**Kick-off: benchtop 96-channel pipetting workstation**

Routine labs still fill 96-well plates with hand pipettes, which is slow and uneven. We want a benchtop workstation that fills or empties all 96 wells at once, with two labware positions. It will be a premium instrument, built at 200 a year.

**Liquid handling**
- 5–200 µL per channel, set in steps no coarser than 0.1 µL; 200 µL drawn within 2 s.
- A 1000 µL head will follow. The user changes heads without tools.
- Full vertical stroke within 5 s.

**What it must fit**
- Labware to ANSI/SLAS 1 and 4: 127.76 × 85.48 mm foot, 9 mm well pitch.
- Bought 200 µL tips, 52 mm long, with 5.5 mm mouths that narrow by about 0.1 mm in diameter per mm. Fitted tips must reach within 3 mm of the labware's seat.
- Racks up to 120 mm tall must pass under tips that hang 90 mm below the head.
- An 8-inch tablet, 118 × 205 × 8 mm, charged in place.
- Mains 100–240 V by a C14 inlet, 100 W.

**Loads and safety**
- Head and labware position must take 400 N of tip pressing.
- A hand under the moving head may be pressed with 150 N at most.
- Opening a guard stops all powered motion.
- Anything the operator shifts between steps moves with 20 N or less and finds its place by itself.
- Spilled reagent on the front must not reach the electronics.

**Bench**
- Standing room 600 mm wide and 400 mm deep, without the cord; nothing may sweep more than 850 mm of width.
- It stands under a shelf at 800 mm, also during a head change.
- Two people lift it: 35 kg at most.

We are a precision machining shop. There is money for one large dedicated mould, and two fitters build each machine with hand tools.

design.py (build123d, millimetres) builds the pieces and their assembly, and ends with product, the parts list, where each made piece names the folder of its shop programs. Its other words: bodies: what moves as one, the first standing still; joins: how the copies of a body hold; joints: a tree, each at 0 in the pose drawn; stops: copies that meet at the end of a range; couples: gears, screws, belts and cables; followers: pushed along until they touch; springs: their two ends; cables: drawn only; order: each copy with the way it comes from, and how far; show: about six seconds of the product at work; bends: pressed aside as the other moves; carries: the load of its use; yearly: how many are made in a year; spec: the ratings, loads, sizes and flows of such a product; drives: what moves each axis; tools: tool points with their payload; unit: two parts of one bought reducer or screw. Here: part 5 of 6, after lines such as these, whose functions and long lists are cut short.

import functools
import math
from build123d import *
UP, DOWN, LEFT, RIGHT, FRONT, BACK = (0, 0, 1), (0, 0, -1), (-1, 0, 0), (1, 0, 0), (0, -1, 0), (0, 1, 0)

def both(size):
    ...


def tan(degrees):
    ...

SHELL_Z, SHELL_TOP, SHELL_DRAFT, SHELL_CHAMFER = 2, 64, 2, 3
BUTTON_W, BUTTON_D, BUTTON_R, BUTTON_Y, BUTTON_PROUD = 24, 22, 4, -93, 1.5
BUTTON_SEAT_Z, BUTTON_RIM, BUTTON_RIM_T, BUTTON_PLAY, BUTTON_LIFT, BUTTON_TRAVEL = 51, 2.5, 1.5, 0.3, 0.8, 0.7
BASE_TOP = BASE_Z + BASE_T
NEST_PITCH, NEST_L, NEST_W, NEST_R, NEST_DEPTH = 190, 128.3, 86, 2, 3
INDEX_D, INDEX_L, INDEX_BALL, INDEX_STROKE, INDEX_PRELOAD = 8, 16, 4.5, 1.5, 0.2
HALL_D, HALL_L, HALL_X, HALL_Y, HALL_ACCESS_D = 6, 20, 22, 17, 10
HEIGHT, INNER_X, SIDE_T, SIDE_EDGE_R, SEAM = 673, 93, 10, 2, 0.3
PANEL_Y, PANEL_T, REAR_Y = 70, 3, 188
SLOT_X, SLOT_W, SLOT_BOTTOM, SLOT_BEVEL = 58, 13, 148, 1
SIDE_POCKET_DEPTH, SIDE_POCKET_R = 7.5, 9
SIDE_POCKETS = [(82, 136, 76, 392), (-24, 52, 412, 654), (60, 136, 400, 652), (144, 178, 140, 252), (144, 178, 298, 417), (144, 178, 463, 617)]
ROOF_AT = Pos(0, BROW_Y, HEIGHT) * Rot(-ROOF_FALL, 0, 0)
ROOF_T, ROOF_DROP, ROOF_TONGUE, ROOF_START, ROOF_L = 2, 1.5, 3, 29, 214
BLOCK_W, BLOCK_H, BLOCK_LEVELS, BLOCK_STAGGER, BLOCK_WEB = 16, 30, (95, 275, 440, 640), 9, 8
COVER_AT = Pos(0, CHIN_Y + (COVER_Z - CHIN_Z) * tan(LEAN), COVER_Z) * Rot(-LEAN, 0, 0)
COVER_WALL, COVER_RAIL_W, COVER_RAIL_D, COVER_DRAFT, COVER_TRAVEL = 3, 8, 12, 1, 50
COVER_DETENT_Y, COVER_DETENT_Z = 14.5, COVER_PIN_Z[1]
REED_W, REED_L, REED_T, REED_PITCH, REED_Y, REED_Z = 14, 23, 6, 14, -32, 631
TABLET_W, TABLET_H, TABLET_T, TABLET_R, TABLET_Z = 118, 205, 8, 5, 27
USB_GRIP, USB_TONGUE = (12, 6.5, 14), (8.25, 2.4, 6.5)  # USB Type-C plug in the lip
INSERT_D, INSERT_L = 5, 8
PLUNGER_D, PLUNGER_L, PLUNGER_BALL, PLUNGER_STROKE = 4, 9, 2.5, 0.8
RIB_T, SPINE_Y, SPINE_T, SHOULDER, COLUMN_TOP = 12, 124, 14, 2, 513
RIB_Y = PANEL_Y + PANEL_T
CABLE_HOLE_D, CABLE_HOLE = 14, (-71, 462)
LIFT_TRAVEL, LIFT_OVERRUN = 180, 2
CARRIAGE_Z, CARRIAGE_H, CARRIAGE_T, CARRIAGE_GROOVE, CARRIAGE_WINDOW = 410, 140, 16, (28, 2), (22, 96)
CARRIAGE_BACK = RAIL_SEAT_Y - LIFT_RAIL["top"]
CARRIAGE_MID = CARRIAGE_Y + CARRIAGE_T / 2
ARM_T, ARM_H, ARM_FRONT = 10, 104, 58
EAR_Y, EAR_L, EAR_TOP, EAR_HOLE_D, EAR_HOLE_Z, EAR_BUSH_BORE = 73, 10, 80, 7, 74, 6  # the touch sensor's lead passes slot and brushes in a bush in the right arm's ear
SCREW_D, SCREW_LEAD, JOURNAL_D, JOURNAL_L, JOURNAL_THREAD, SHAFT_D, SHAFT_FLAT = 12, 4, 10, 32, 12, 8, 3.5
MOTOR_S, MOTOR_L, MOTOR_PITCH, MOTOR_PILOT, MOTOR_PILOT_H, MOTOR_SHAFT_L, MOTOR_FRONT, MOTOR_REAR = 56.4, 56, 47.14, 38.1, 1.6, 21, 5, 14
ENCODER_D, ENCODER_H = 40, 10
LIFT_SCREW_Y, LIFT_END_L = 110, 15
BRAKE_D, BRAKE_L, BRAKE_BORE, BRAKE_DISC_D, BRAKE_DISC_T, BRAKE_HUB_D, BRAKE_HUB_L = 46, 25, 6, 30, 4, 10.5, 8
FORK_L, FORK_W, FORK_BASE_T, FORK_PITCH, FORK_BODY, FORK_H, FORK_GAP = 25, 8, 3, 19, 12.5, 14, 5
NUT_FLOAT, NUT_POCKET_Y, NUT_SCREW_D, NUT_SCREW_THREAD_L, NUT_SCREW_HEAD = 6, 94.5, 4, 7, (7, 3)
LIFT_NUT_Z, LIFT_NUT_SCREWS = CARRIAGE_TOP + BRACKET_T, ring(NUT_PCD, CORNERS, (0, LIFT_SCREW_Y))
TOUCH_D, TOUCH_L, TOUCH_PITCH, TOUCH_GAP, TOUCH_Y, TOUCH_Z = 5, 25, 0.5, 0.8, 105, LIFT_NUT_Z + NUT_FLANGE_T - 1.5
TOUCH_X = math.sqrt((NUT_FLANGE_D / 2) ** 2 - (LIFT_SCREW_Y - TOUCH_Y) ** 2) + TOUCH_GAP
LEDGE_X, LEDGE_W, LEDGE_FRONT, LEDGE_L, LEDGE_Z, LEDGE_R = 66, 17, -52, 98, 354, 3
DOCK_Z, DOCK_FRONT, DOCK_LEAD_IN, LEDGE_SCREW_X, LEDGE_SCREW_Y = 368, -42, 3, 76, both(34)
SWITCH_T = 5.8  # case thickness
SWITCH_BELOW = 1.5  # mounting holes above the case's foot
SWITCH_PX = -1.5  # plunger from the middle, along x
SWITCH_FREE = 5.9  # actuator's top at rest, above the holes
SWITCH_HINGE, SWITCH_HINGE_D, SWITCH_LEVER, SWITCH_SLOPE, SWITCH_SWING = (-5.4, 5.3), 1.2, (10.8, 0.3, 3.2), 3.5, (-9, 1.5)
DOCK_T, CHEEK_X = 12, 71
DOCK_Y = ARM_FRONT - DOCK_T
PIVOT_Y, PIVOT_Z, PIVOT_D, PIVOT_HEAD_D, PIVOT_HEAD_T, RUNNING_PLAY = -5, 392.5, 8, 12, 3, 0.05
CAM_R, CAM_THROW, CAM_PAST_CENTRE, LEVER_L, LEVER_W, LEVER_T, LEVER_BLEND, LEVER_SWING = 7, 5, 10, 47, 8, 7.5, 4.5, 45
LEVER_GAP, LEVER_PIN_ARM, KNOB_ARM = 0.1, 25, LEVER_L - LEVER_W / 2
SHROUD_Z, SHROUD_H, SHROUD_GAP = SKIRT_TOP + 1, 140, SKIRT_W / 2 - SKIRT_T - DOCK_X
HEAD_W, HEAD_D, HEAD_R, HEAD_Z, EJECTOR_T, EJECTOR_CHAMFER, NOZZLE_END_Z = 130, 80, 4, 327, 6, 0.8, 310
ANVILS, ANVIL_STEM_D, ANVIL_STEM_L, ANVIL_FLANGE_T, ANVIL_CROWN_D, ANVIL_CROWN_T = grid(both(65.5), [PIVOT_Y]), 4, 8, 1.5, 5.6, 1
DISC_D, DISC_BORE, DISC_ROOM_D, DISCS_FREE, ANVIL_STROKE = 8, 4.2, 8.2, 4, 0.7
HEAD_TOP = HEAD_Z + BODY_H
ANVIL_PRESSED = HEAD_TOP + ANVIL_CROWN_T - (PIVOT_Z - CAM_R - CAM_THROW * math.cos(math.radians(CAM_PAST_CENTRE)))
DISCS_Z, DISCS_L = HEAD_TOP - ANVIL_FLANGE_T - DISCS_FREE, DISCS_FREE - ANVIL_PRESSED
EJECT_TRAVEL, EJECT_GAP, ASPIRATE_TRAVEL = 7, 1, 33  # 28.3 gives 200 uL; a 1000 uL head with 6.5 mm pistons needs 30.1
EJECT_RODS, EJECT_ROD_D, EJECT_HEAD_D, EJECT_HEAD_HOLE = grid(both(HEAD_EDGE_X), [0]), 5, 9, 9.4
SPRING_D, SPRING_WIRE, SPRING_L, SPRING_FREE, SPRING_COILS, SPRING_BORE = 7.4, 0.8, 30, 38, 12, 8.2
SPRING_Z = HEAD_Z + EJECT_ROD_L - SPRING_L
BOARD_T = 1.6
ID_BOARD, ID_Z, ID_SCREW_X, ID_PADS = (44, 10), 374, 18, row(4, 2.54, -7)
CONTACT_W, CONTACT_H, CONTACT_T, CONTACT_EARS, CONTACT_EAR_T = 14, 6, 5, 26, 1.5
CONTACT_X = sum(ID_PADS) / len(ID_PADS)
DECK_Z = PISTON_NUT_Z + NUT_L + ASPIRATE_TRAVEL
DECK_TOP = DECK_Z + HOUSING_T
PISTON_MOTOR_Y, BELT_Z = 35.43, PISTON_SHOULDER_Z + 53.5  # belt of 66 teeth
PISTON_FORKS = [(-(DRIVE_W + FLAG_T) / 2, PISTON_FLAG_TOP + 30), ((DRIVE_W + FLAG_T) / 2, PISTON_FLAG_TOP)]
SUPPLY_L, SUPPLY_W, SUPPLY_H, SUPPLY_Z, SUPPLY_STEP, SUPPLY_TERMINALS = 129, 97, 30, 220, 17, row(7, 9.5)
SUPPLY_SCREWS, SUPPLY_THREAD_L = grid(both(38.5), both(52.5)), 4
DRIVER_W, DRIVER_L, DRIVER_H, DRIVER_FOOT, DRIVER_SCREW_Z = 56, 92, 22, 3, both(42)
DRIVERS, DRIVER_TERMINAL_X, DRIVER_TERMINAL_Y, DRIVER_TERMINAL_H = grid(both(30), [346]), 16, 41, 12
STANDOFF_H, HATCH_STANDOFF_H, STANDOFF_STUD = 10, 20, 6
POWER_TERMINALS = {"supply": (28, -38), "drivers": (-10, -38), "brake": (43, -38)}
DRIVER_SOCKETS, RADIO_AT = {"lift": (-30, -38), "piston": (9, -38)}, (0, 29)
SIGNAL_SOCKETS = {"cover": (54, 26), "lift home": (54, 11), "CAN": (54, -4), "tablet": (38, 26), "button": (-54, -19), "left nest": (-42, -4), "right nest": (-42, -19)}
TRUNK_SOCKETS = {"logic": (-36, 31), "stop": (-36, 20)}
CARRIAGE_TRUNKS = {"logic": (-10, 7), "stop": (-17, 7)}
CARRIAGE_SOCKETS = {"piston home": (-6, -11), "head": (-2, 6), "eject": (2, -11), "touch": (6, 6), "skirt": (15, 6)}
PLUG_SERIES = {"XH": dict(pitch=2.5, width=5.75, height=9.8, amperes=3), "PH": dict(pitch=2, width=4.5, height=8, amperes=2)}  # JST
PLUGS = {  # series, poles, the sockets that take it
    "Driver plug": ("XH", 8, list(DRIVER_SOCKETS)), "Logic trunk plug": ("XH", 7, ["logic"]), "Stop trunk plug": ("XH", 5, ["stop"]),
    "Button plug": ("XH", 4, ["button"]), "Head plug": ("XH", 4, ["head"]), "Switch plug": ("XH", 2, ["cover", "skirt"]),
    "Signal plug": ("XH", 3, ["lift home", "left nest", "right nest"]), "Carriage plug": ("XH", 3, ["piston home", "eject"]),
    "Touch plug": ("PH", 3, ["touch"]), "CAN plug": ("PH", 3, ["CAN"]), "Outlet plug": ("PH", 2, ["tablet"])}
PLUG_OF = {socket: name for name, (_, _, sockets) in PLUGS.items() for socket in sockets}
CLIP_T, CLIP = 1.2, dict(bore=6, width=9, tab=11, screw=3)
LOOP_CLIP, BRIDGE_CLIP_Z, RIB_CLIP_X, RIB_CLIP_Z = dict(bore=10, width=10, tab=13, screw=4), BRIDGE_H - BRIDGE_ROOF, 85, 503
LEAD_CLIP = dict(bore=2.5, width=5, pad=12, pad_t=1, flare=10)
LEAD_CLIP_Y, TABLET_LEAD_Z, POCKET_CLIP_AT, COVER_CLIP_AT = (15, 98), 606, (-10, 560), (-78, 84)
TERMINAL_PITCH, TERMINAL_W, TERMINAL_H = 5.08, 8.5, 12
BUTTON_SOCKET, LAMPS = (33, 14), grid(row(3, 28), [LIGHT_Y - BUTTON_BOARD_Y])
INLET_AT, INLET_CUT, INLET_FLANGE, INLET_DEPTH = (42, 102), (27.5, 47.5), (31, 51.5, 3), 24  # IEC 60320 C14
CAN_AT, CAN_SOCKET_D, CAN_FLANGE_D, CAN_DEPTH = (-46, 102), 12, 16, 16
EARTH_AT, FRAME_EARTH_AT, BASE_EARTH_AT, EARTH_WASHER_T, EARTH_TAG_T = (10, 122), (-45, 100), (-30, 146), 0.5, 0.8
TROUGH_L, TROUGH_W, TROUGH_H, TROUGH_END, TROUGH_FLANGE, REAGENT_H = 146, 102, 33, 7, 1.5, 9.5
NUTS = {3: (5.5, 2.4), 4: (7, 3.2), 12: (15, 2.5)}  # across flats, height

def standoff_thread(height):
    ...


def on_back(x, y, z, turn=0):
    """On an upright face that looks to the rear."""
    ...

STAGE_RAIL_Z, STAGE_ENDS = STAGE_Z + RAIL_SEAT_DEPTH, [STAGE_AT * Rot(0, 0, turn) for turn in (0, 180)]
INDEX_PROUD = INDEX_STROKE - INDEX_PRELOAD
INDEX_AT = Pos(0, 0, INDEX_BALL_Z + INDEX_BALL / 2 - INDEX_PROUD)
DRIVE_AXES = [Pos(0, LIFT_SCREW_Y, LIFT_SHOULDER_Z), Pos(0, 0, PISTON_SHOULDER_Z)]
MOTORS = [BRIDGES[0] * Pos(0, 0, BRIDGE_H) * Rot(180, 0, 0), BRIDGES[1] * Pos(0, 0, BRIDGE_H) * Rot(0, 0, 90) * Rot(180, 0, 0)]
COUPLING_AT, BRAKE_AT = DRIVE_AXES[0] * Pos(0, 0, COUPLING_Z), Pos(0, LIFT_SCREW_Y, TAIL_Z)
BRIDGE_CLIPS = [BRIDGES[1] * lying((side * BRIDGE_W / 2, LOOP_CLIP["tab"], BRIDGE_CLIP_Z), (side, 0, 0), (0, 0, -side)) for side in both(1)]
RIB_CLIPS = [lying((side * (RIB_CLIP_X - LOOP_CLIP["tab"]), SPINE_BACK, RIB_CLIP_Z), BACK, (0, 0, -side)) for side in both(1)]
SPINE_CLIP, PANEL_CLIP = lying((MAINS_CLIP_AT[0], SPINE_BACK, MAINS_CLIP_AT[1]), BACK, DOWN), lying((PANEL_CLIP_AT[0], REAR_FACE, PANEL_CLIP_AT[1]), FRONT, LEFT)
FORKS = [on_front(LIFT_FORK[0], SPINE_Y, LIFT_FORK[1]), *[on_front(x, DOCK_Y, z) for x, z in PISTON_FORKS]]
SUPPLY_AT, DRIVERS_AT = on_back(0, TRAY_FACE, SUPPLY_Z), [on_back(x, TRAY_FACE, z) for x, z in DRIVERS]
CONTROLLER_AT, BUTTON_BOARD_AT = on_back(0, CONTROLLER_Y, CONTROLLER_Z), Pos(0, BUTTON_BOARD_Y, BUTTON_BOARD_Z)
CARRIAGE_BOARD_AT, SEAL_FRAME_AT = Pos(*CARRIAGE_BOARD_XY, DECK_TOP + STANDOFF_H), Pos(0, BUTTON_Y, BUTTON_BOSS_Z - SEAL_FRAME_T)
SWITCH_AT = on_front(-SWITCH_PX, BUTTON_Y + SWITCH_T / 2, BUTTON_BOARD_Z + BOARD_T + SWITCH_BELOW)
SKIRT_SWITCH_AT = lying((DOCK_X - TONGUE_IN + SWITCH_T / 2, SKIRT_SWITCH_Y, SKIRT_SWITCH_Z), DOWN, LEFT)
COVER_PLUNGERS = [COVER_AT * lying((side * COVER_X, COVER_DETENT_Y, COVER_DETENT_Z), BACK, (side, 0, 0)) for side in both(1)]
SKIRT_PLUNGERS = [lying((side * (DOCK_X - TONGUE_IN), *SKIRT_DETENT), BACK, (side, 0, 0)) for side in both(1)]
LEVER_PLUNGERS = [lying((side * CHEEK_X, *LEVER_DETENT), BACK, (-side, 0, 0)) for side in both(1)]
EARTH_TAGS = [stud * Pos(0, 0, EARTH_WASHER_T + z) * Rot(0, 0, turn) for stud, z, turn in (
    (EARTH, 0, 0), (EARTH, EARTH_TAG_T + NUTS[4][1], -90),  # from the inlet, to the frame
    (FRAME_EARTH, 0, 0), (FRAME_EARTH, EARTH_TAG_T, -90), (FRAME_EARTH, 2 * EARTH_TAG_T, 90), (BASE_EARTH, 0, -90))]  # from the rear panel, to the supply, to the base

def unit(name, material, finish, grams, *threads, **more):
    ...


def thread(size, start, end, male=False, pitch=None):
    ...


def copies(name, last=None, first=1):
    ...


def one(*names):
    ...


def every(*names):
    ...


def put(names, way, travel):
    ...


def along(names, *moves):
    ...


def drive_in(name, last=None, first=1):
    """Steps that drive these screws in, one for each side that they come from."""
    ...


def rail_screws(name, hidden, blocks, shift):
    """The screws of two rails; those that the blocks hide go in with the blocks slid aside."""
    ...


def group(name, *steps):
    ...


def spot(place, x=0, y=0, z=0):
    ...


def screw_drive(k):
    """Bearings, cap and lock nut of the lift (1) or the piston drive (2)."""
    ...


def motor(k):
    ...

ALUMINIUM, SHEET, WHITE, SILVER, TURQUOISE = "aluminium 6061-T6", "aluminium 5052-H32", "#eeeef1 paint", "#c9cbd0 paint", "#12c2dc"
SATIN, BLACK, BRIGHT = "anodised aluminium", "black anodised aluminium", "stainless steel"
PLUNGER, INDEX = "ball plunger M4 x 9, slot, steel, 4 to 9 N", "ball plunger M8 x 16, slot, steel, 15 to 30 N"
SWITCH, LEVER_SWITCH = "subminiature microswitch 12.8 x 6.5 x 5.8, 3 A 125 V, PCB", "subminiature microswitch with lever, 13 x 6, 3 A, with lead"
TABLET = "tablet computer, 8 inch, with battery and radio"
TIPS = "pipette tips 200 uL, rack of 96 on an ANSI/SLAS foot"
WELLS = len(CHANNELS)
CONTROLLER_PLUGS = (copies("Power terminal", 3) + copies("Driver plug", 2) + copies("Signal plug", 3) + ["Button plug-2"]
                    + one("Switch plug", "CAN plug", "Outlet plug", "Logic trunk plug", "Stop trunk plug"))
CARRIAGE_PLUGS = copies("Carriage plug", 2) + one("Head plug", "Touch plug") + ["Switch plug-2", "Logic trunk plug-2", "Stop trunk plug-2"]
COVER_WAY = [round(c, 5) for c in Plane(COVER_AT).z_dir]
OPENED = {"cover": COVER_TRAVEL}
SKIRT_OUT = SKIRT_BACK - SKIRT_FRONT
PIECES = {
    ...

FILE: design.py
    "Linear bush": unit("linear ball bush LM10UU, 10 x 19 x 29", "bearing steel", "ground steel", 30),
    "Lead bush": unit("plain polymer bush 6 x 7 x 10", "acetal (POM)", "black plastic", 0.15),
    "Guide bush": unit("plain polymer bush 3 x 5.5 x 5", "acetal (POM)", "#e8e2c8 plastic", 0.12),
    "Stop washer": unit("heavy washer DIN 7349, 4.3 x 12 x 1.6", "stainless steel 304", BRIGHT, 1.2),
    "Plunger": unit(PLUNGER, "mild steel", "blackened steel", 0.67, thread(4, (0, 0, -PLUNGER_L), (0, 0, 0), True)),
    "Plunger ball": unit(PLUNGER, "hardened steel", "hardened steel", 0.064),
    "Index plunger": unit(INDEX, "mild steel", "blackened steel", 4.79, thread(INDEX_D, (0, 0, -INDEX_L), (0, 0, 0), True)),
    "Index ball": unit(INDEX, "hardened steel", "hardened steel", 0.372),
    "Brush strip": unit("self-adhesive nylon brush strip 12 x 1.5, 216 long", "PA6", "black plastic", 3, flexible=True),
    "Cable clip": unit("nylon P-clip 6", "PA6", "black plastic", 0.6), "Loop clip": unit("nylon P-clip 10", "PA6", "black plastic", 0.85),
    "Lead clip": unit("self-adhesive nylon cable clip 2.5, pad 12 x 12", "PA6", "black plastic", 0.2),
    "Touch sensor": unit("inductive proximity sensor M5 x 0.5 x 25, flush, 1.5 mm, NPN, on with metal, 24 V 10 mA, with lead", "stainless steel 303", BRIGHT, 4,
                         thread(TOUCH_D, (0, 0, 0), (0, 0, TOUCH_L), True, TOUCH_PITCH)),
    "Fork sensor": unit("slotted optical sensor, 5 mm gap, 5 V 20 mA, with lead", "PC", "black plastic", 3),
    "Nest sensor": unit("Hall proximity sensor M6 x 20, on at 35 mT, 5 V 8 mA, with lead", "brass", "nickel", 4, thread(6, (0, 0, 0), (0, 0, HALL_L), True)),
    "Cover switch": unit("reed switch 23 x 14 x 6, 0.5 A, with lead", "ABS", "black plastic", 3),
    "Contact block": unit("spring contact block, 4 pins at 2.54, 1 A, 7.2 high free and 6.4 at work", "PBT-GF30", "black plastic", 1),
    **{name: unit(f"hexagon standoff M3 x {height:g}, male and female", "brass", "brass", grams, thread(3, (0, 0, 0), (0, 0, -STANDOFF_STUD), True),
                  thread(3, (0, 0, height), (0, 0, height - standoff_thread(height))))
       for name, height, grams in (("Base standoff", HATCH_STANDOFF_H, 3.5), ("Tray standoff", STANDOFF_H, 1.6), ("Deck standoff", STANDOFF_H, 1.6), ("Shroud standoff", SHROUD_GAP, 1.3))},
    "Tray spacer": unit("aluminium spacer 4.3 x 8 x 4", "aluminium", "aluminium", 0.5),
    "Power supply": unit("switching power supply in a vented case with terminal cover, 100-240 V to 24 V 4.5 A, 108 W", "aluminium", "aluminium", 340, *[thread(3, (x, y, 0), (x, y, SUPPLY_THREAD_L)) for x, y in SUPPLY_SCREWS]),
    "Stepper driver": unit("closed-loop stepper driver 24 V, 4 A peak, separate logic supply, settable torque limit, 92 x 56 x 22", "aluminium", "black paint", 130),
    "Power terminal": unit("push-in terminal block, top entry, 2 poles at 5.08, 16 A", "PA6 V0", "green plastic", 3),
    **{name: unit(f"JST {series} header and plug, {poles} poles, {PLUG_SERIES[series]['amperes']} A", "PA6 V0", "white plastic", round(0.06 * PLUG_SERIES[series]["pitch"] * poles, 2))
       for name, (series, poles, _) in PLUGS.items()},
    "Switch": unit(SWITCH, "pbt", "black plastic", 0.45), "Switch stem": unit(SWITCH, "pbt", "red plastic", 0.01), "Switch terminals": unit(SWITCH, "brass", "silver-plated", 0.066),
    "Skirt switch": unit(LEVER_SWITCH, "PA6", "black plastic", 0.45), "Switch lever": unit(LEVER_SWITCH, "stainless steel 304", BRIGHT, 0.1),
    "Mains inlet": unit("IEC appliance inlet with switch and fuse, C14, 10 A 250 V, snap-in, 1.5 mm", "PA6 V0", "black plastic", 28),
    "CAN socket": unit("M12 panel socket, 5 poles, for CAN", "brass", "nickel", 9, thread(CAN_SOCKET_D, (0, 0, 0), (0, 0, -CAN_DEPTH), True, 1)),
    "Tablet plug": unit("angled USB-C plug with lead, 5 V 1 A", "PVC", "black plastic", 3),
    "Toothed washer": unit("toothed lock washer M4, DIN 6798", "spring steel", "zinc steel", 0.1),
    "Shell washer": unit("toothed lock washer M5, DIN 6798", "spring steel", "zinc steel", 0.2),
    "Detent insert": {"bought": f"INSERT M{PLUNGER_D}x{INSERT_L}"},
    "Socket nut": unit("panel nut M12 x 1", "brass", "nickel", 1.8, thread(CAN_SOCKET_D, (0, 0, 0), (0, 0, NUTS[CAN_SOCKET_D][1]), pitch=1)),
    "Earth tag": unit("ring terminal M4", "copper", "tin", 0.7),
    "Tablet": unit(TABLET, "aluminium", "#16171b plastic", 270), "Tablet screen": unit(TABLET, "glass", "#1490d6 plastic", 40),
    "Tip box": unit(TIPS, "PP", "#dcdde2 plastic", 50, prop=True), "Tip deck": unit(TIPS, "PP", f"{TURQUOISE} plastic", 30, prop=True),
    "Tip": unit(TIPS, "PP", "#d3e2e8 plastic", 0.3, prop=True),
    "Reservoir": unit("reagent reservoir 300 mL on an ANSI/SLAS foot", "PP", "clear", 45, prop=True),
    "Reagent": unit("dyed aqueous reagent, 125 mL", "water", "#4fd0e4 plastic", 125, prop=True),
}

BODIES = {
    "frame": one("Base plate"),
    "stage": one("Stage", "Tip box", "Tip deck", "Reservoir", "Reagent") + copies("Tip", WELLS) + every("Stage rail screw", "Stop screw", "Handle screw")
    + [c for name in ("Stage rail", "Handle", "Grip", "Stage stop", "Stop pad", "Nest magnet") for c in copies(name, 2)],
    "stage detent": one("Index ball"), "switch": one("Switch stem"), "button": one("Button"),
    "cover": one("Front cover", "Cover magnet", "Tablet", "Tablet screen", "Tablet plug") + copies("Cover pin", 4) + copies("Detent insert", 2) + copies("Plunger", 2) + ["Lead clip-5"],
    "left detent": ["Plunger ball-1"], "right detent": ["Plunger ball-2"], "left catch": ["Plunger ball-3"], "right catch": ["Plunger ball-4"],
    "left hold": ["Plunger ball-5"], "right hold": ["Plunger ball-6"],
    "lift screw": one("Lift screw", "Tail inner ring", "Bearing spacer", "Lock nut", "Coupling", "Motor shaft", "Brake rotor", "Brake key")
    + copies("Bearing inner ring", 2) + every("Coupling screw"),
    "lift nut": one("Lift nut"),
    "lift": one("Carriage plate", "Left arm", "Right arm", "Nut bracket", "Touch sensor", "Lift flag", "Lead bush", "Back plate", "Contact block", "Left cheek", "Right cheek",
                "Skirt switch", "Drive deck", "Belt", "Shroud") + copies("Shroud standoff", 6) + copies("Plunger", 6, 3) + ["Carriage board-1", *CARRIAGE_PLUGS]
    + [c for name in ("Bracket dowel", "Nose dowel", "Loop clip", "Loop clip screw", "Deck standoff", "Dock pin", "Ledge", "Linear bush") for c in copies(name, 2)]
    + [c for name in ("Lift block", "Lift nut screw", "Arm dowel", "Cheek dowel", "Handle stop") for c in copies(name, 4)]
    + ["Bearing cap-2", "Motor bridge-2", *motor(2)[:3]] + copies("Fork sensor", 3, 2) + copies("Bearing outer ring", 4, 3)
    + [c for name in ("Cap screw", "Bridge screw", "Motor screw") for c in copies(name, 8, 5)]
    + every("Carriage screw", "Lift flag screw", "Arm screw", "Bracket screw", "Nose screw", "Piston sensor screw", "Contact screw",
            "Cheek screw", "Ledge screw", "Deck screw", "Carriage board screw", "Shroud screw", "Skirt switch screw"),
    "piston screw": one("Piston screw", "Screw pulley", "Pulley screw") + ["Bearing spacer-2", "Lock nut-2"] + copies("Bearing inner ring", 4, 3),
    "piston motor": ["Motor shaft-2", "Motor pulley-1", "Pulley screw-2"],
    "piston drive": one("Drive plate", "Nut tube", "Piston nut") + [c for name in ("Guide rod", "Stop washer", "Piston flag") for c in copies(name, 2)]
    + every("Piston nut screw", "Rod foot screw", "Rod top screw", "Piston flag screw"),
    "skirt": one("Skirt", "Band") + copies("Baulk", 2), "skirt switch": one("Switch lever"),
    "left handle": one("Release handle", "Handle pivot", "Handle knob"), "right handle": ["Release handle-2", "Handle pivot-2", "Handle knob-2"],
    "head": one("Cylinder block", "Head casing", "Seal plate", "Identity board") + copies("Seal dowel", 2) + copies("Ejector spring", 2) + copies("Anvil spring", 2)
    + [c for name in ("Nozzle", "Nozzle seal", "Tip seal", "Piston seal", "Guide bush") for c in copies(name, WELLS)] + every("Seal plate screw", "Casing screw", "Identity board screw"),
    "left anvil": ["Anvil-1"], "right anvil": ["Anvil-2"],
    "pistons": one("Piston plate", "Piston pad", "Clamp plate") + copies("Piston", WELLS) + copies("Drive stud", 2) + every("Clamp screw"),
    "ejector": one("Ejector plate") + copies("Ejector rod", 2) + every("Ejector screw"),
}


def joined(names, others, how):
    return [[name, other, how] for name, other in zip(names, others * len(names) if len(others) == 1 else others)]


JOINS = [
    *joined(copies("Base dowel", 6, 3), one("Base plate"), "press"), *joined(copies("Arm dowel", 4) + copies("Bracket dowel", 2), one("Carriage plate"), "press"),
    *joined(copies("Base dowel", 2) + copies("Column dowel", 2), one("Spine"), "press"),
    *joined(copies("Bridge dowel", 2), one("Top plate"), "press"), *joined(copies("Nose dowel", 2), one("Left arm", "Right arm"), "press"),
    *joined(copies("Seal dowel", 2), one("Cylinder block"), "press"), ["Lead bush-1", "Right arm-1", "press"],
    *joined(copies("Detent insert", 2), one("Front cover"), "press"),  # knurled and set hot
    *joined(copies("Handle stop", 4), ["Left cheek-1"] * 2 + ["Right cheek-1"] * 2, "press"), *joined(copies("Dock pin", 2) + copies("Cheek dowel", 4), one("Back plate"), "press"),
    *joined(copies("Linear bush", 2), one("Drive deck"), "glue"), ["Tail inner ring-1", "Lift screw-1", "press"],
    *joined(copies("Stop pad", 2), copies("Stage stop", 2), "glue"), *joined(copies("Nest magnet", 2), one("Stage"), "glue"),
    *joined(copies("Brush strip", 4), one("Column panel"), "glue"),
    *joined(copies("Grip", 2), copies("Handle", 2), "glue"), ["Light strip-1", "Base shell-1", "glue"],
    *joined(one("Cover magnet", "Tablet plug") + copies("Cover pin", 4), one("Front cover"), "glue"),
    *joined(copies("Lead clip", 4), one("Left side plate"), "glue"), ["Lead clip-5", "Front cover-1", "glue"],
    *joined(one("Band") + copies("Baulk", 2), one("Skirt"), "glue"), ["Mains inlet-1", "Rear panel-1", "snap"],
    ["Radio window-1", "Rear panel-1", "glue"],  # elastic MS polymer under its rim
    *joined(one("Switch", "Button plug"), one("Button board"), "solder"),
    *joined(CONTROLLER_PLUGS, one("Controller board"), "solder"), *joined(CARRIAGE_PLUGS, one("Carriage board"), "solder"),
    ["Tablet-1", "Front cover-1", "rests"], ["Tip box-1", "Stage-1", "rests"], ["Reservoir-1", "Stage-1", "rests"], ["Reagent-1", "Reservoir-1", "rests"],
]


def joint(name, kind, on, at, axis, span=None, **more):
    return {"name": name, "type": kind, "on": on, "moves": name, "at": list(at), "axis": list(axis), **({"range": list(span)} if span else {}), **more}


PISTON_RANGE = (-EJECT_GAP - EJECT_TRAVEL, ASPIRATE_TRAVEL)
ANVIL_BODIES, ANVIL_RANGE = ("left anvil", "right anvil"), (-ANVIL_PRESSED, ANVIL_STROKE - ANVIL_PRESSED)
JOINTS = [
    joint("stage", "slide", "frame", (0, 0, STAGE_RAIL_Z), RIGHT, (-NEST_PITCH, 0), holds_by=one("Index ball") + ["Stage stop-2"]),  # slid by hand
    joint("stage detent", "slide", "frame", spot(INDEX_AT), DOWN, (-INDEX_PRELOAD, INDEX_PROUD)),
    # The lift has its whole stroke at any place of the stage, unless a tip rack stands under the head
    joint("lift", "slide", "frame", (0, CARRIAGE_BACK, CARRIAGE_Z), UP, (-LIFT_TRAVEL, LIFT_OVERRUN), moves="lift nut", after={"stage": -NEST_PITCH}),
    joint("float", "slide", "lift nut", (0, LIFT_SCREW_Y, LIFT_NUT_Z), UP, (0, NUT_FLOAT), moves="lift", after={"stage": -NEST_PITCH, "lift": -NUT_FLOAT}),
    joint("lift screw", "hinge", "frame", spot(DRIVE_AXES[0]), UP),
    joint("piston drive", "slide", "lift", (0, 0, DECK_Z), UP, PISTON_RANGE),
    joint("piston screw", "hinge", "lift", spot(DRIVE_AXES[1]), UP),
    joint("piston motor", "hinge", "lift", spot(MOTORS[1]), UP),
    joint("switch", "slide", "frame", spot(SWITCH_AT, SWITCH_PX, SWITCH_FREE, SWITCH_T / 2), DOWN, (0, BUTTON_TRAVEL), holds_by=["Switch stem-1", "Switch-1"]),
    joint("button", "slide", "switch", (0, BUTTON_Y, BUTTON_SEAT_Z), UP, (0, BUTTON_LIFT)),
    joint("cover", "slide", "frame", spot(COVER_AT, 0, COVER_DETENT_Y, COVER_DETENT_Z), COVER_WAY, (0, COVER_TRAVEL), holds_by="hand"),  # two detents hold it at either end, the hand only between them
    joint("left detent", "slide", "cover", spot(COVER_PLUNGERS[0]), RIGHT, (0, PLUNGER_STROKE)),
    joint("right detent", "slide", "cover", spot(COVER_PLUNGERS[1]), LEFT, (0, PLUNGER_STROKE)),
    joint("skirt", "slide", "lift", (0, 0, DOCK_Z), FRONT, (0, SKIRT_OUT), comes_out=True, holds_by=["Plunger ball-3", "Band-1"], after=OPENED),
    joint("left catch", "slide", "lift", spot(SKIRT_PLUNGERS[0]), RIGHT, (0, PLUNGER_STROKE)),
    joint("right catch", "slide", "lift", spot(SKIRT_PLUNGERS[1]), LEFT, (0, PLUNGER_STROKE)),
    joint("skirt switch", "hinge", "lift", spot(SKIRT_SWITCH_AT, *SWITCH_HINGE), RIGHT, SWITCH_SWING),
    *[joint(name, "hinge", "lift", (side * CHEEK_X, PIVOT_Y, PIVOT_Z), LEFT, (0, LEVER_SWING), holds_by=[f"Release handle-{k}", f"Plunger ball-{k + 4}"],
            after={**OPENED, "skirt": SKIRT_OUT}) for name, side, k in (("left handle", -1, 1), ("right handle", 1, 2))],
    *[joint(name, "slide", "lift", spot(plunger), way, (LEVER_GAP - PLUNGER_STROKE, LEVER_GAP)) for name, plunger, way in zip(("left hold", "right hold"), LEVER_PLUNGERS, (LEFT, RIGHT))],
    joint("head", "slide", "lift", (0, 0, DOCK_Z), FRONT, (0, LEDGE_L), comes_out=True, holds_by=["Release handle-1", "Anvil-1"],
          after={**OPENED, "skirt": SKIRT_OUT, "left handle": LEVER_SWING, "right handle": LEVER_SWING}),
    *[joint(name, "slide", "head", (x, y, HEAD_TOP), DOWN, ANVIL_RANGE) for name, (x, y) in zip(ANVIL_BODIES, ANVILS)],
    joint("pistons", "slide", "head", (0, 0, HEAD_TOP), UP, PISTON_RANGE),
    joint("ejector", "slide", "head", (0, 0, HEAD_Z), UP, (-EJECT_TRAVEL, 0)),
]

STOPS = [{"joint": name, "at": at, "between": list(pair)} for name, at, *pair in (
    ("stage", 0, "Stop pad-2", "Stop post-1"), ("stage", -NEST_PITCH, "Stop pad-1", "Stop post-1"),
    ("lift", -LIFT_TRAVEL, "Carriage plate-1", "Buffer-1"), ("lift", LIFT_OVERRUN, "Nut bracket-1", "Buffer-3"),
    ("float", 0, "Lift nut screw-1", "Lift nut-1"), ("float", NUT_FLOAT, "Nut bracket-1", "Lift nut-1"),
    ("piston drive", PISTON_RANGE[0], "Stop washer-1", "Drive deck-1"), ("piston drive", ASPIRATE_TRAVEL, "Piston nut-1", "Drive deck-1"),
    ("button", 0, "Button-1", "Button seal-1"), ("button", BUTTON_LIFT, "Button-1", "Base shell-1"), ("switch", BUTTON_TRAVEL, "Switch stem-1", "Switch-1"),
    ("cover", 0, "Cover pin-1", "Left side plate-1"), ("cover", COVER_TRAVEL, "Cover pin-1", "Left side plate-1"),
    ("skirt", 0, "Band-1", "Ledge-1"), ("head", 0, "Cylinder block-1", "Dock pin-1"),
    ("left handle", 0, "Release handle-1", "Handle stop-1"), ("left handle", LEVER_SWING, "Release handle-1", "Handle stop-2"),
    ("right handle", 0, "Release handle-2", "Handle stop-3"), ("right handle", LEVER_SWING, "Release handle-2", "Handle stop-4"),
    *[(name, at, f"Anvil-{k}", stop) for k, name in enumerate(ANVIL_BODIES, 1) for at, stop in zip(ANVIL_RANGE, one("Seal plate", "Cylinder block"))],
    ("ejector", 0, "Ejector plate-1", "Cylinder block-1"), ("ejector", -EJECT_TRAVEL, "Ejector rod-1", "Cylinder block-1"))]

ORDER = [
    {"put": one("Base plate")}, put(copies("Foot", 4), DOWN, 10), *drive_in("Foot screw"), put(copies("Base dowel", 6, 3), UP, 12),
    put(one("Stop post"), UP, 10), *drive_in("Post screw"), put(one("Index plunger", "Index ball"), UP, 20),
    put(["Toothed washer-3"], UP, 5), put(["Earth tag-6"], UP, 5), *drive_in("Base earth screw"),
    group("button board", {"put": one("Button board")}, put(one("Switch", "Switch terminals", "Switch stem"), UP, 10), put(one("Button plug"), UP, 10)),

    group("hatch", {"put": one("Hatch")}, put(copies("Base standoff", 4), UP, 10), put(["@button board"], UP, 20), *drive_in("Button board screw")),
    put(["@hatch"], DOWN, 40), *drive_in("Hatch screw"),
    group("shell", {"put": one("Base shell")}, put(copies("Nest sensor", 2), DOWN, 10), put(one("Light strip"), UP, 10),
          put(one("Button"), DOWN, 20), put(one("Button seal"), DOWN, 5), put(one("Seal frame"), DOWN, 5), *drive_in("Seal frame screw")),
    put(["@shell"], UP, 80), put(copies("Shell washer", 4), DOWN, 5), *drive_in("Shell screw"), put(copies("Stage bearer", 2), UP, 40), *drive_in("Bearer screw"),
    group("column", {"put": one("Spine")}, put(copies("Base dowel", 2), DOWN, 10), put(copies("Column dowel", 2), UP, 10),
          put(copies("Lift rail", 2) + copies("Lift block", 4), FRONT, 10), *rail_screws("Lift rail screw", (3, 5, 9, 11), "Lift block", [0, 0, -LIFT_TRAVEL]),
          put(one("Fork sensor"), FRONT, 10), *drive_in("Lift sensor screw"), put(one("Cable clip"), BACK, 10), *drive_in("Clip screw", 1),
          group("carriage", {"put": one("Carriage plate")}, put(copies("Arm dowel", 2), LEFT, 10), put(copies("Arm dowel", 4, 3), RIGHT, 10),
                put(one("Left arm"), LEFT, 10), put(one("Right arm"), RIGHT, 10), *drive_in("Arm screw"), put(copies("Nose dowel", 2) + one("Lead bush"), FRONT, 12),
                put(one("Lift flag"), LEFT, 10), *drive_in("Lift flag screw"), put(copies("Bracket dowel", 2), UP, 10),
                put(one("Nut bracket"), UP, 10), *drive_in("Bracket screw")),
          put(["@carriage"], FRONT, 50), *drive_in("Carriage screw"),
          put(one("Lift screw", "Lift nut"), UP, 400), put(copies("Lift nut screw", 4), UP, 25), put(one("Touch sensor"), RIGHT, 14),
          along(one("Tail outer ring", "Tail inner ring"), (0, 0, -30), (0, -60, 0)),
          group("tail", {"put": one("Tail block")}, put(copies("Buffer", 2), UP, 10)), along(["@tail"], (0, 0, -30), (0, -60, 0)), *drive_in("Tail screw"),
          put(one("Brake key"), FRONT, 30), along(one("Brake", "Brake rotor"), (0, 0, -15), (0, -60, 0)), *drive_in("Brake screw"),
          put(one("Left rib"), LEFT, 20), put(one("Right rib"), RIGHT, 20), *drive_in("Rib screw"), put(copies("Loop clip", 4, 3), BACK, 10), *drive_in("Loop clip screw", 4, 3),
          group("top plate", {"put": one("Top plate")}, put(copies("Buffer", 4, 3), DOWN, 10), put(copies("Bridge dowel", 2), UP, 10)),
          put(["@top plate"], UP, 70), *drive_in("Top plate screw"),
          *screw_drive(1), put(one("Coupling"), UP, 15), put(["Motor bridge-1"], UP, 60), *drive_in("Bridge screw", 4),
          put(motor(1), UP, 25), *drive_in("Motor screw", 4), *drive_in("Coupling screw")),
    put(["@column"], UP, 70), *drive_in("Column foot screw"),
    group("panel", {"put": one("Column panel")}, *[put([strip], BACK, 5) for strip in copies("Brush strip", 4)]), put(["@panel"], FRONT, 30), *drive_in("Panel screw"),
    group("stage", {"put": one("Stage")}, put(copies("Nest magnet", 2), DOWN, 6),
          *[step for k, way in ((1, RIGHT), (2, LEFT)) for step in (
              group(f"stop {k}", {"put": [f"Stage stop-{k}"]}, put([f"Stop pad-{k}"], DOWN, 6)), put([f"@stop {k}"], DOWN, 12),
              group(f"handle {k}", {"put": [f"Handle-{k}"]}, {"put": [f"Grip-{k}"], "along": f"Handle-{k}"}), put([f"@handle {k}"], way, 25))],
          *drive_in("Stop screw"), *drive_in("Handle screw"), put(copies("Stage rail", 2) + copies("Stage block", 4), DOWN, 20),
          *rail_screws("Stage rail screw", (0, 1, 4, 5), "Stage block", [NEST_PITCH, 0, 0])),
    along(["@stage"], (0, 0, 50), (0, -150, 0)), put(copies("Stage block screw"), DOWN, 52),  # tightened last, so that the blocks find their own place
    group("back plate", {"put": one("Back plate")}, put(copies("Dock pin", 2), FRONT, 12), put(copies("Fork sensor", 3, 2), FRONT, 10), *drive_in("Piston sensor screw"),
          put(one("Contact block"), FRONT, 10), *drive_in("Contact screw"), put(copies("Cheek dowel", 2), LEFT, 10), put(copies("Cheek dowel", 4, 3), RIGHT, 10)),
    put(["@back plate"], FRONT, 20), *drive_in("Nose screw"),
    *[step for k, side, way in ((1, "Left", LEFT), (2, "Right", RIGHT)) for step in (
        group(f"cheek {k}", {"put": one(f"{side} cheek")}, put(copies("Handle stop", 2 * k, 2 * k - 1), [-c for c in way], 10),
              put([f"Plunger-{k + 2}", f"Plunger ball-{k + 2}"], [-c for c in way], 12), put(copies("Shroud standoff", 3 * k, 3 * k - 2), way, 8),
              put([f"Ledge-{k}"], DOWN, 10), *drive_in("Ledge screw", 2 * k, 2 * k - 1)), put([f"@cheek {k}"], way, 20))], *drive_in("Cheek screw"),
    put(one("Skirt switch", "Switch lever"), RIGHT, 10), *drive_in("Skirt switch screw"),
    group("piston drive", {"put": one("Drive deck")}, put(copies("Linear bush", 2), DOWN, 20),
          group("slide", {"put": one("Drive plate")}, put(one("Nut tube"), UP, 10),
                put(one("Piston screw", "Piston nut"), UP, 15), *drive_in("Piston nut screw"), put(copies("Guide rod", 2), UP, 10), *drive_in("Rod foot screw"),
                put(["Piston flag-1"], LEFT, 5), put(["Piston flag-2"], RIGHT, 5), *drive_in("Piston flag screw")),
          put(["@slide"], DOWN, 80), put(copies("Stop washer", 2), UP, 5), *drive_in("Rod top screw"), *screw_drive(2),
          put(one("Screw pulley"), UP, 20), *drive_in("Pulley screw", 1), put(["Motor bridge-2"], UP, 60), *drive_in("Bridge screw", 8, 5),
          group("piston motor", {"put": motor(2)}, put(one("Motor pulley"), DOWN, 20), *drive_in("Pulley screw", 2, 2)), put(["@piston motor"], UP, 25),
          {"put": one("Belt"), "in_place": "wound"},  # an endless belt, slipped over both pulleys with the motor lifted off its pilot, and tightened by the bridge
          *drive_in("Motor screw", 8, 5)),
    put(["@piston drive"], UP, 130), *drive_in("Deck screw"), put(copies("Deck standoff", 2), UP, 8),
    group("carriage board", {"put": one("Carriage board")}, put(CARRIAGE_PLUGS, UP, 10)), put(["@carriage board"], UP, 10), *drive_in("Carriage board screw"),
    put(["Loop clip-1"], LEFT, 10), put(["Loop clip-2"], RIGHT, 10), *drive_in("Loop clip screw", 2),
    group("head", {"put": one("Cylinder block")}, put(copies("Nozzle seal", WELLS), DOWN, 3), put(copies("Nozzle", WELLS), DOWN, 8),
          put(copies("Piston seal", WELLS), UP, 3), put(copies("Seal dowel", 2), UP, 8), put(copies("Anvil spring", 2), UP, 8), put(copies("Anvil", 2), UP, 12),
          group("seal plate", {"put": one("Seal plate")}, put(copies("Guide bush", WELLS), DOWN, 8)), put(["@seal plate"], UP, 10), *drive_in("Seal plate screw"),
          put(one("Head casing"), DOWN, 60), *drive_in("Casing screw"), put(one("Identity board"), BACK, 5), *drive_in("Identity board screw"),
          put(copies("Ejector spring", 2), UP, 32), put(copies("Ejector rod", 2), UP, 62), put(one("Ejector plate"), DOWN, 20), *drive_in("Ejector screw"),
          put(copies("Tip seal", WELLS), DOWN, 4),
          group("pistons", {"put": one("Piston plate")}, put(copies("Piston", WELLS), UP, 58), put(one("Piston pad"), UP, 5), put(one("Clamp plate"), UP, 5), *drive_in("Clamp screw"),
                put(copies("Drive stud", 2), UP, 9)), put(["@pistons"], UP, 55)),
    put(["@head"], FRONT, 100),
    *[step for k, way in ((1, LEFT), (2, RIGHT)) for step in (
        group(f"release handle {k}", {"put": [f"Release handle-{k}"]}, put([f"Handle knob-{k}"], [-c for c in way], 10)),
        along([f"@release handle {k}"], (0, 0, 10), (0, -60, 0)), put([f"Handle pivot-{k}"], way, 22), put([f"Plunger-{k + 4}", f"Plunger ball-{k + 4}"], way, 14))],
    put(one("Shroud"), FRONT, 130), *drive_in("Shroud screw"),
    group("skirt", {"put": one("Band")}, put(one("Skirt"), UP, 15), put(copies("Baulk", 2), BACK, 10)),
    put(["@skirt"], FRONT, 135),  # the tapers of its tongues press the two balls in
    group("controller", {"put": one("Controller board")}, put(CONTROLLER_PLUGS, BACK, 10)),
    group("tray", {"put": one("Electronics tray")}, put(one("Power supply"), BACK, 10), *drive_in("Supply screw"), put(copies("Stepper driver", 2), BACK, 10),
          *drive_in("Driver screw"), put(copies("Tray standoff", 4), BACK, 8), put(["@controller"], BACK, 10), *drive_in("Controller screw")),
    put(copies("Tray spacer", 6), BACK, 10), put(["@tray"], BACK, 20), *drive_in("Tray screw"),
    *[put([part], BACK, 10) for part in ["Toothed washer-2", *copies("Earth tag", 5, 3)]], *drive_in("Frame earth screw"),
    group("left side", {"put": one("Left side plate")}, put(copies("Cover block", 4), RIGHT, 10), *drive_in("Cover block screw", 8),
          put(one("Cover switch"), RIGHT, 10), *drive_in("Reed screw"), put(copies("Lead clip", 4), RIGHT, 10)),
    group("front cover", {"put": one("Front cover")}, put(copies("Cover pin", 2), LEFT, 8), put(copies("Cover pin", 4, 3), RIGHT, 8),
          put(["Detent insert-1"], LEFT, 8), put(["Detent insert-2"], RIGHT, 8), put(one("Tablet plug"), COVER_WAY, 35),
          put(["Plunger-1", "Plunger ball-1"], RIGHT, 12), put(["Plunger-2", "Plunger ball-2"], LEFT, 12), put(one("Cover magnet"), Plane(COVER_AT).y_dir, 4),
          put(["Lead clip-5"], Plane(COVER_AT).y_dir, 10)),
    group("right side", {"put": one("Right side plate")}, put(copies("Cover block", 8, 5), LEFT, 10), *drive_in("Cover block screw", 16, 9)),
    put(["@left side"], LEFT, 40), *drive_in("Side plate screw", 3), along(["@front cover"], (5, 0, 0), (0, -60, 0)),
    put(["@right side"], RIGHT, 40), *drive_in("Side plate screw", 6, 4), put(one("Top cover"), Plane(ROOF_AT).y_dir, ROOF_L + 10),
    group("rear panel", {"put": one("Rear panel")}, put(one("Radio window"), BACK, 5), put(one("Mains inlet", "CAN socket"), BACK, 35), put(one("Socket nut"), FRONT, 18),
          *drive_in("Clip screw", 2, 2), put(["Cable clip-2"], FRONT, 10), put(one("Clip nut"), FRONT, 10),
          *drive_in("Earth screw"), *[put([part], FRONT, 12) for part in one("Toothed washer", "Earth tag", "Earth nut") + ["Earth tag-2", "Earth nut-2"]]),
    put(["@rear panel"], BACK, 40), *drive_in("Rear screw"), put(one("Tablet", "Tablet screen"), COVER_WAY, 20),
    put(one("Tip box", "Tip deck") + copies("Tip", WELLS), UP, 10), put(one("Reservoir"), UP, 10), put(one("Reagent"), UP, TROUGH_H),
]

# Cables
#
# Rails
#   Mains  100-240 V, 100 W   inlet with switch and fuse -> sleeved cores, clipped to the rear panel and to the spine -> supply
#   Earth                     inlet -> stud on the rear panel -> screw on the spine -> supply and base plate -> shell
#   24 V   4.5 A              supply -> controller, fuse 4 A; it keeps the drivers' logic and encoders alive
#   24 V   switched, 3.5 A    relay on the controller -> both drivers' power and the brake; the processor reads it back
#   24 V   stop loop, 0.2 A   button (closed at rest) -> cover switch -> skirt switch -> the relay's coil; its fuse also feeds the touch sensor
#   5 V    1.5 A              converter on the controller -> tablet plug in the lip, fork and nest sensors
#   3.3 V  0.5 A              regulator on the controller -> radio module, logic, CAN, identity board
# Loads and inputs
#   Lift motor, 2.8 A         driver 2, 4 A peak; motor cable 4 x 0.5, encoder cable 6 x 0.08
#   Piston motor, 2.8 A       driver 1, 4 A peak; motor cable 4 x 0.34 and encoder cable 6 x 0.14, high-flex, through the left loop
#   Brake, 24 V 0.3 A         transistor on the controller, fed from the switched rail and gated by the relay's latch; 2 x 0.25
#   Stop button               stop loop, 4 x 0.09 with its lamps. A press drops relay and brake, and so does a watchdog; a latch keeps
#                             them out until the processor starts anew, which it does on release only if the machine stood idle
#   Carriage board            two high-flex trunks through the right loop: 7 x 0.14 for the logic, 5 x 0.25 for stop loop and touch sensor
#   Cover and skirt switches  stop loop, 2 x 0.14 each; the skirt's by the carriage board
#   Tablet                    its lead loops in the left side plate's pocket, between a clip on the cover and one on the plate
#   Touch sensor              3 x 0.09, by the carriage board, to a controller input and the gate in the lift's steps; unplugged, it reads as a touch
#   Lift home fork            controller input, 3 x 0.09
#   Piston home, eject forks  controller inputs, 3 x 0.09 each, by the carriage board
#   Head identity             I2C by the contact block, 4 x 0.09 pin to pin (1 is on the left), by the carriage board; it also tells that the head is docked
#   Nest sensors              controller inputs, 3 x 0.09, under the base shell and through the spine

BEND_RADIUS = 3.3  # cable diameters
CORE_D, SIGNAL_D, LEAD_D, ENCODER_CABLE_D, TWIN_D, FLEX_D, MOTOR_CABLE_D = 2.5, 2.5, 3, 3.5, 4, 5, 5
LOW, MIDDLE, HIGH = 175.5, 179, 183  # the three layers of the rear bay
GAP_Y, CHANNEL_X, EAR_Z = ARM_FRONT + 4, 70, CARRIAGE_Z + EAR_HOLE_Z
# On each side two high-flex cables fill their open clips and stand in an arch over the column's top, which rolls at 10 diameters.
# ARCH_Z is its centre with the lift up; each cable has a plug at both ends
ARCH_Z = 607
# Live and neutral hang in a loop that lets the rear panel come 150 off its seat; the earth's loop is the longer, and parts last
SLACK_Z, EARTH_SLACK_Z = 42, 62
# A lead in the hood lies in its clips, runs straight for a pad's length to each side, and crosses the side plate's ribs above the shroud
CLIP_RISE, CLIP_RUN = LEAD_CLIP["bore"] / 2 + CLIP_T, LEAD_CLIP["pad"]
IN_POCKET_X, OVER_RIB_X, ON_COVER_Y = CLIP_RISE - INNER_X - SIDE_POCKET_DEPTH, REED_T / 2 - INNER_X, COVER_WALL + CLIP_RISE


def cable(d, colour, **runs):
    """Each run goes through its corners on one body, with round bends (a fourth number is a corner's own radius); between two runs the cable hangs free."""
    through = []
    for body, corners in runs.items():
        points, radii = [Vector(p[:3]) for p in corners], [p[3] if p[3:] else BEND_RADIUS * d for p in corners]
        ways = [(b - a).normalized() for a, b in zip(points, points[1:])]
        marks = [(points[0], ways[0])]
        for point, radius, before, after in zip(points[1:], radii[1:], ways, ways[1:]):
            short = radius * tan(before.get_angle(after) / 2)
            marks += [(point - before * short, before), (point + after * short, after)]
        marks.append((points[-1], ways[-1]))
        through += [[body, [round(c, 2) for c in point], [round(c, 3) for c in way]] for point, way in marks]
    return {"d": d, "finish": f"{colour} rubber", "through": through}


def rising(place, u, v, height, layer):
    """From a plug on a part in the rear bay up into a layer."""
    x, y, z = spot(place, u, v, height)
    return [(x, y, z), (x, layer, z)]


def plug_size(socket, size):
    return PLUG_SERIES[PLUGS[PLUG_OF[socket]][0]][size]


def from_socket(name, layer=LOW):
    return rising(CONTROLLER_AT, *{**SIGNAL_SOCKETS, **DRIVER_SOCKETS, **TRUNK_SOCKETS}[name], BOARD_T + plug_size(name, "height"), layer)


def from_terminal(name, layer, pole=0):
    u, v = POWER_TERMINALS[name]
    return rising(CONTROLLER_AT, u + pole * TERMINAL_PITCH / 2, v, BOARD_T + TERMINAL_H, layer)


def from_driver(side, job, layer, shift=0):
    """side: -1 for the piston driver, 1 for the lift driver."""
    out, up = {"step": (-1, 1), "encoder": (1, 1), "power": (-1, -1), "motor": (1, -1)}[job]
    return rising(DRIVERS_AT[side > 0], -side * out * DRIVER_TERMINAL_X + shift, up * DRIVER_TERMINAL_Y, DRIVER_FOOT + DRIVER_TERMINAL_H, layer)


def from_supply(terminal, drop=10):
    x, y, z = spot(SUPPLY_AT, SUPPLY_TERMINALS[terminal], 1.5 - SUPPLY_L / 2, SUPPLY_H / 2)
    return [(x, y, z), (x, y, z - drop)]


def from_inlet(u, v, reach=10):
    x, y, z = spot(on_back(INLET_AT[0], REAR_Y, INLET_AT[1]), u, v, -INLET_DEPTH - 8)
    return [(x, y, z), (x, y - reach, z)]


def from_motor(k, reach):
    return [spot(MOTORS[k], 0, -MOTOR_S / 2 - out, MOTOR_REAR / 2 - MOTOR_L) for out in (4, reach)]


def from_encoder(k, reach):
    return [spot(MOTORS[k], 0, -ENCODER_D / 2 - out, -MOTOR_L - ENCODER_H / 2) for out in (4, reach)]


def from_carriage(name, rise):
    return [spot(CARRIAGE_BOARD_AT, *{**CARRIAGE_SOCKETS, **CARRIAGE_TRUNKS}[name], BOARD_T + plug_size(name, "height") + z) for z in (0, rise)]


def loop_lead(side, lane, colour, start, turn_z, bay_z, end):
    """From its start on the carriage up through the bridge's clip, over the arch, and down through the rib's clip into the rear bay.
    lane: 1 for the outer cable of the pair; turn_z: where it comes under the first clip; bay_z: where it leaves the second."""
    moving, fixed = [Vector(spot(clips[side > 0], LOOP_CLIP["bore"] / 2 + CLIP_T)) for clips in (BRIDGE_CLIPS, RIB_CLIPS)]
    beside = (fixed - moving).cross(Vector(UP)).normalized() * (side * lane * FLEX_D / 2)
    near, far = [tuple(clip + beside)[:2] for clip in (moving, fixed)]
    roll = math.dist(near, far) / 2 - 0.1
    return cable(FLEX_D, colour, lift=[*start, (*near, turn_z), (*near, moving.Z + LOOP_CLIP["width"] / 2)],
                 frame=[(*near, ARCH_Z - 1), (*near, ARCH_Z + roll, roll), (*far, ARCH_Z + roll, roll), (*far, bay_z), (far[0], HIGH, bay_z), *end])


def carriage_lead(name, rise, *way):
    """From a sensor on the carriage up behind the deck, and over to its plug."""
    end = from_carriage(name, rise)[::-1]
    x, _, z = end[0]
    return cable(SIGNAL_D, "grey", lift=[*way[:-1], (x, GAP_Y, way[-1]), (x, GAP_Y, z), *end])


def mains_lead(colour, side, terminal):
    """From the inlet through the rear panel's clip, round the slack loop, and through the spine's clip to the supply."""
    beside = side * LEAD_D / 2
    start = from_inlet(-7 * side, -15.5, 12.5 + beside)
    (_, panel_y, panel_z), (spine_x, spine_y, spine_z) = [spot(clip, CLIP["bore"] / 2 + CLIP_T) for clip in (PANEL_CLIP, SPINE_CLIP)]
    return cable(LEAD_D, colour, frame=[*start, *[(12 - beside, y, panel_z + beside) for y in (start[1][1], panel_y)], (-30 - beside, panel_y, panel_z + beside),
                                        (-30 - beside, 174, SLACK_Z - beside), (spine_x + beside, 174, SLACK_Z - beside), (spine_x + beside, 168, 70),
                                        (spine_x + beside, spine_y, 95), (spine_x + beside, spine_y, spine_z + 12 + beside), *from_supply(terminal, 16)[::-1]])


def from_fork(k, side, reach):
    return [spot(FORKS[k], side * (FORK_BODY / 2 + out), 0, FORK_H - 5) for out in (0, reach)]


def behind_shroud(z):
    """Over the left side plate's front rib, through the clip in the pocket behind it, and down over the next rib, under the cover block."""
    front, back = SIDE_POCKETS[2][:2]
    return [(OVER_RIB_X, front, z), *[(IN_POCKET_X, LEAD_CLIP_Y[1] + y, z) for y in both(CLIP_RUN)], (OVER_RIB_X, back, z - BLOCK_H / 2)]


def base_lead(name, start, lane):
    """Round the rear bearer, through the spine's window and up the right-hand channel; lane: its place in the bundle."""
    x, y, low, window = CHANNEL_X + 3 * lane, RIB_Y + 3 * lane, start[-1][2], BASE_TOP + 17
    end = from_socket(name, MIDDLE + 3 * lane)[::-1]
    return cable(SIGNAL_D, "grey", frame=[*start, (x, start[-1][1], low), (x, y, low), (12 + 3 * lane, y, low), (12 + 3 * lane, SPINE_Y - 12, window),
                                         (12 + 3 * lane, 150 - 3 * lane, window), (x, 150 - 3 * lane, window), (x, 150 - 3 * lane, 340), (x, end[0][1], 395), *end])


TAG_ENDS = [spot(tag, 0, -15, EARTH_TAG_T + CORE_D / 2) for tag in EARTH_TAGS]
BRAKE_LEAD, SWITCH_LEAD = spot(BRAKE_AT, 0, BRAKE_D / 2, -BRAKE_L / 2), spot(SKIRT_SWITCH_AT, 0, -SWITCH_BELOW)
CABLES = [
    mains_lead("brown", 1, 0), mains_lead("blue", -1, 1),
    cable(CORE_D, "green", frame=from_inlet(0, -11.5, 9) + [(TAG_ENDS[0][0], 147, 97), (*TAG_ENDS[0][:2], 97), TAG_ENDS[0]]),
    cable(CORE_D, "green", frame=[TAG_ENDS[1], (-24, *TAG_ENDS[1][1:]), (-24, 161, EARTH_AT[1]), (-24, 161, EARTH_SLACK_Z), (36, 161, EARTH_SLACK_Z),
                                  (36, TAG_ENDS[2][1] + 2, EARTH_SLACK_Z), (TAG_ENDS[2][0], TAG_ENDS[2][1] + 2, EARTH_SLACK_Z), TAG_ENDS[2]]),
    cable(CORE_D, "green", frame=[TAG_ENDS[3], (-14, *TAG_ENDS[3][1:]), (*from_supply(2)[0][:2], TAG_ENDS[3][2]), from_supply(2)[0]]),
    cable(CORE_D, "green", frame=[TAG_ENDS[4], (-72, *TAG_ENDS[4][1:]), (-72, TAG_ENDS[4][1], 70), (-60, TAG_ENDS[5][1], 55), (-60, *TAG_ENDS[5][1:]), TAG_ENDS[5]]),
    *[cable(CORE_D, colour, frame=from_supply(k) + [(-SUPPLY_TERMINALS[k], MIDDLE, from_supply(k)[1][2])] + from_terminal("supply", MIDDLE, pole)[::-1])
      for colour, k, pole in (("black", 4, -1), ("red", 6, 1))],
    *[cable(TWIN_D, "red", frame=from_terminal("drivers", HIGH, -side) + from_driver(side, "power", HIGH)[::-1]) for side in both(1)],
    *[cable(LEAD_D, "grey", frame=from_socket(name, MIDDLE - 1) + from_driver(side, "step", MIDDLE - 1)[::-1]) for name, side in (("piston", -1), ("lift", 1))],
    cable(MOTOR_CABLE_D, "black", frame=from_motor(0, HIGH - LIFT_SCREW_Y - MOTOR_S / 2) + [(22, HIGH, 520), (22, HIGH, 360)] + from_driver(1, "motor", HIGH)[::-1]),
    cable(ENCODER_CABLE_D, "grey", frame=from_encoder(0, HIGH - LIFT_SCREW_Y - ENCODER_D / 2) + [(36, HIGH, 620), (36, HIGH, 420)] + from_driver(1, "encoder", HIGH)[::-1]),
    loop_lead(-1, 1, "black", from_motor(1, 54) + [(-82, PISTON_MOTOR_Y, 562)], 562, 474, [(-66, HIGH, 435), (-66, HIGH, 340), *from_driver(-1, "motor", HIGH)[::-1]]),
    loop_lead(-1, -1, "grey", from_encoder(1, 24) + [(-56, 14, 634), (-56, 14, 562)], 562, 481, [(-56, HIGH, 440), *from_driver(-1, "encoder", HIGH)[::-1]]),
    cable(LEAD_D, "black", frame=[BRAKE_LEAD, (0, 150, BRAKE_LEAD[2]), (-CHANNEL_X, 150, BRAKE_LEAD[2]), (-CHANNEL_X, 150, 320), (-CHANNEL_X + 10, MIDDLE, 370), (-CHANNEL_X + 10, MIDDLE, 400)]
          + from_terminal("brake", MIDDLE)[::-1]),
    cable(SIGNAL_D, "grey", frame=from_fork(0, -1, 12) + [(CABLE_HOLE[0] - 1, y, CABLE_HOLE[1]) for y in (SPINE_Y - 9, LOW)] + from_socket("lift home")[::-1]),
    *[loop_lead(1, lane, "grey", from_carriage(name, 5), DECK_TOP + BRIDGE_CLIP_Z - 10, bay_z, from_socket(name, HIGH)[::-1]) for name, lane, bay_z in (("logic", 1, 481), ("stop", -1, 470))],
    carriage_lead("piston home", 20, *from_fork(1, 1, 20), (-30, GAP_Y, PISTON_FORKS[0][1]), 548),
    carriage_lead("head", 9, (CONTACT_X, DOCK_Y - CONTACT_T / 2, ID_Z + CONTACT_H / 2), (CONTACT_X, DOCK_Y - CONTACT_T / 2, 404), (CONTACT_X, GAP_Y, 420), (20, GAP_Y, 480), 540),
    carriage_lead("eject", 20, *from_fork(2, -1, 20), (30, GAP_Y, PISTON_FORKS[1][1]), 520),
    carriage_lead("touch", 9, (TOUCH_X + TOUCH_L, TOUCH_Y, TOUCH_Z), (SLOT_X, TOUCH_Y, TOUCH_Z), (SLOT_X, CARRIAGE_MID, EAR_Z), (SLOT_X, GAP_Y, EAR_Z), 508),
    carriage_lead("skirt", 9, SWITCH_LEAD, (SWITCH_LEAD[0], GAP_Y, SWITCH_LEAD[2]), 500),
    cable(SIGNAL_D, "grey", frame=[(OVER_RIB_X, REED_Y + REED_W / 2, REED_Z), *behind_shroud(REED_Z), (OVER_RIB_X, 165, 600), (-CHANNEL_X - 10, LOW, 560)] + from_socket("cover")[::-1]),
    base_lead("button", [spot(BUTTON_BOARD_AT, BUTTON_SOCKET[0] + plug_size("button", "width") / 2, BUTTON_SOCKET[1], BOARD_T + plug_size("button", "height") / 2)], 0),
    *[base_lead(name, [(HALL_X, y, SHELL_TOP - HALL_L), (HALL_X, y, BASE_TOP + 4)], lane) for name, y, lane in (("left nest", -HALL_Y, 1), ("right nest", HALL_Y, -1))],
    cable(SIGNAL_D, "black", frame=[(CAN_AT[0], y, CAN_AT[1]) for y in (REAR_Y - CAN_DEPTH, 160)]
          + [(CAN_AT[0], 160, SLACK_Z), (-CHANNEL_X - 3, 160, SLACK_Z), (-CHANNEL_X - 3, 158, 380), (-CHANNEL_X + 8, LOW, 410)] + from_socket("CAN")[::-1]),

    cable(SIGNAL_D, "black", cover=[spot(COVER_AT, x, y, TABLET_Z + z) for x, y, z in ((0, (USB_GRIP[1] - TABLET_T) / 2, -8), (0, 8, -8), (-40, ON_COVER_Y, 30))]
          + [spot(COVER_AT, x, y, COVER_CLIP_AT[1]) for x, y in ((COVER_CLIP_AT[0] + CLIP_RUN, ON_COVER_Y), (-4 - INNER_X, ON_COVER_Y), (-4 - INNER_X, 24))],
          frame=[*[(IN_POCKET_X, POCKET_CLIP_AT[0], z) for z in (POCKET_CLIP_AT[1] - CLIP_RUN, TABLET_LEAD_Z)], (IN_POCKET_X, LEAD_CLIP_Y[0] + CLIP_RUN, TABLET_LEAD_Z),
                 (OVER_RIB_X, SIDE_POCKETS[1][1], TABLET_LEAD_Z), *behind_shroud(TABLET_LEAD_Z), (OVER_RIB_X, 160, 580),
                 (-CHANNEL_X, 166, 560), (-CHANNEL_X + 20, LOW, 520)] + from_socket("tablet")[::-1]),
]

product = {
    "name": "Benchtop 96-channel pipetting workstation",
    "yearly": 200,
    "pieces": PIECES,
    "bodies": BODIES,
    "joins": JOINS,
    "joints": JOINTS,
    "stops": STOPS,
    "couples": [
        {"follows": "lift screw", "drive": "lift", "ratio": -360 / SCREW_LEAD, "between": one("Lift screw", "Lift nut"), "unit": True},
        {"follows": "piston screw", "drive": "piston drive", "ratio": -360 / SCREW_LEAD, "between": one("Piston screw", "Piston nut"), "unit": True},
        {"follows": "piston motor", "drive": "piston screw", "between": one("Motor pulley", "Screw pulley"), "belt": "Belt-1"},
    ],
    "followers": [
        # No spring acts on the pistons: the drive plate pushes them down, and pulls them up by the studs, with 0.1 of play.
        # It is taken up in air before the tips dip, and a blow-out past zero empties them
        {"joint": "pistons", "between": one("Drive stud", "Drive plate"), "toward": -1},
        {"joint": "ejector", "between": one("Ejector rod", "Piston plate"), "toward": 1},
        {"joint": "left detent", "between": ["Plunger ball-1", "Left side plate-1"], "toward": -1},
        {"joint": "right detent", "between": ["Plunger ball-2", "Right side plate-1"], "toward": -1},
        {"joint": "stage detent", "between": ["Index ball-1", "Stage stop-2", "Stage stop-1"], "toward": -1},
        {"joint": "left catch", "between": ["Plunger ball-3", "Band-1"], "toward": -1},
        {"joint": "right catch", "between": ["Plunger ball-4", "Band-1"], "toward": -1},
        *[{"joint": name, "between": [f"Plunger ball-{k + 4}", f"Release handle-{k}"], "toward": -1} for k, name in enumerate(("left hold", "right hold"), 1)],
        {"joint": "skirt switch", "between": one("Switch lever", "Band"), "toward": -1},
        *[{"joint": name, "between": [f"Anvil-{k}", f"Release handle-{k}"], "toward": -1} for k, name in enumerate(ANVIL_BODIES, 1)],
    ],
    "springs": [{"copy": f"Ejector spring-{k}", "from": ["head", [x, y, SPRING_Z]], "to": ["ejector", [x, y, SPRING_Z + SPRING_L]]} for k, (x, y) in enumerate(EJECT_RODS, 1)]
    + [{"copy": f"Anvil spring-{k}", "from": ["head", [x, y, DISCS_Z]], "to": [name, [x, y, DISCS_Z + DISCS_L]]} for k, name, (x, y) in zip((1, 2), ANVIL_BODIES, ANVILS)],
    "bends": [[f"Brush strip-{k}", arm] for k, arm in enumerate(one("Left arm", "Left arm", "Right arm", "Right arm"), 1)] + [one("Button seal", "Button")],
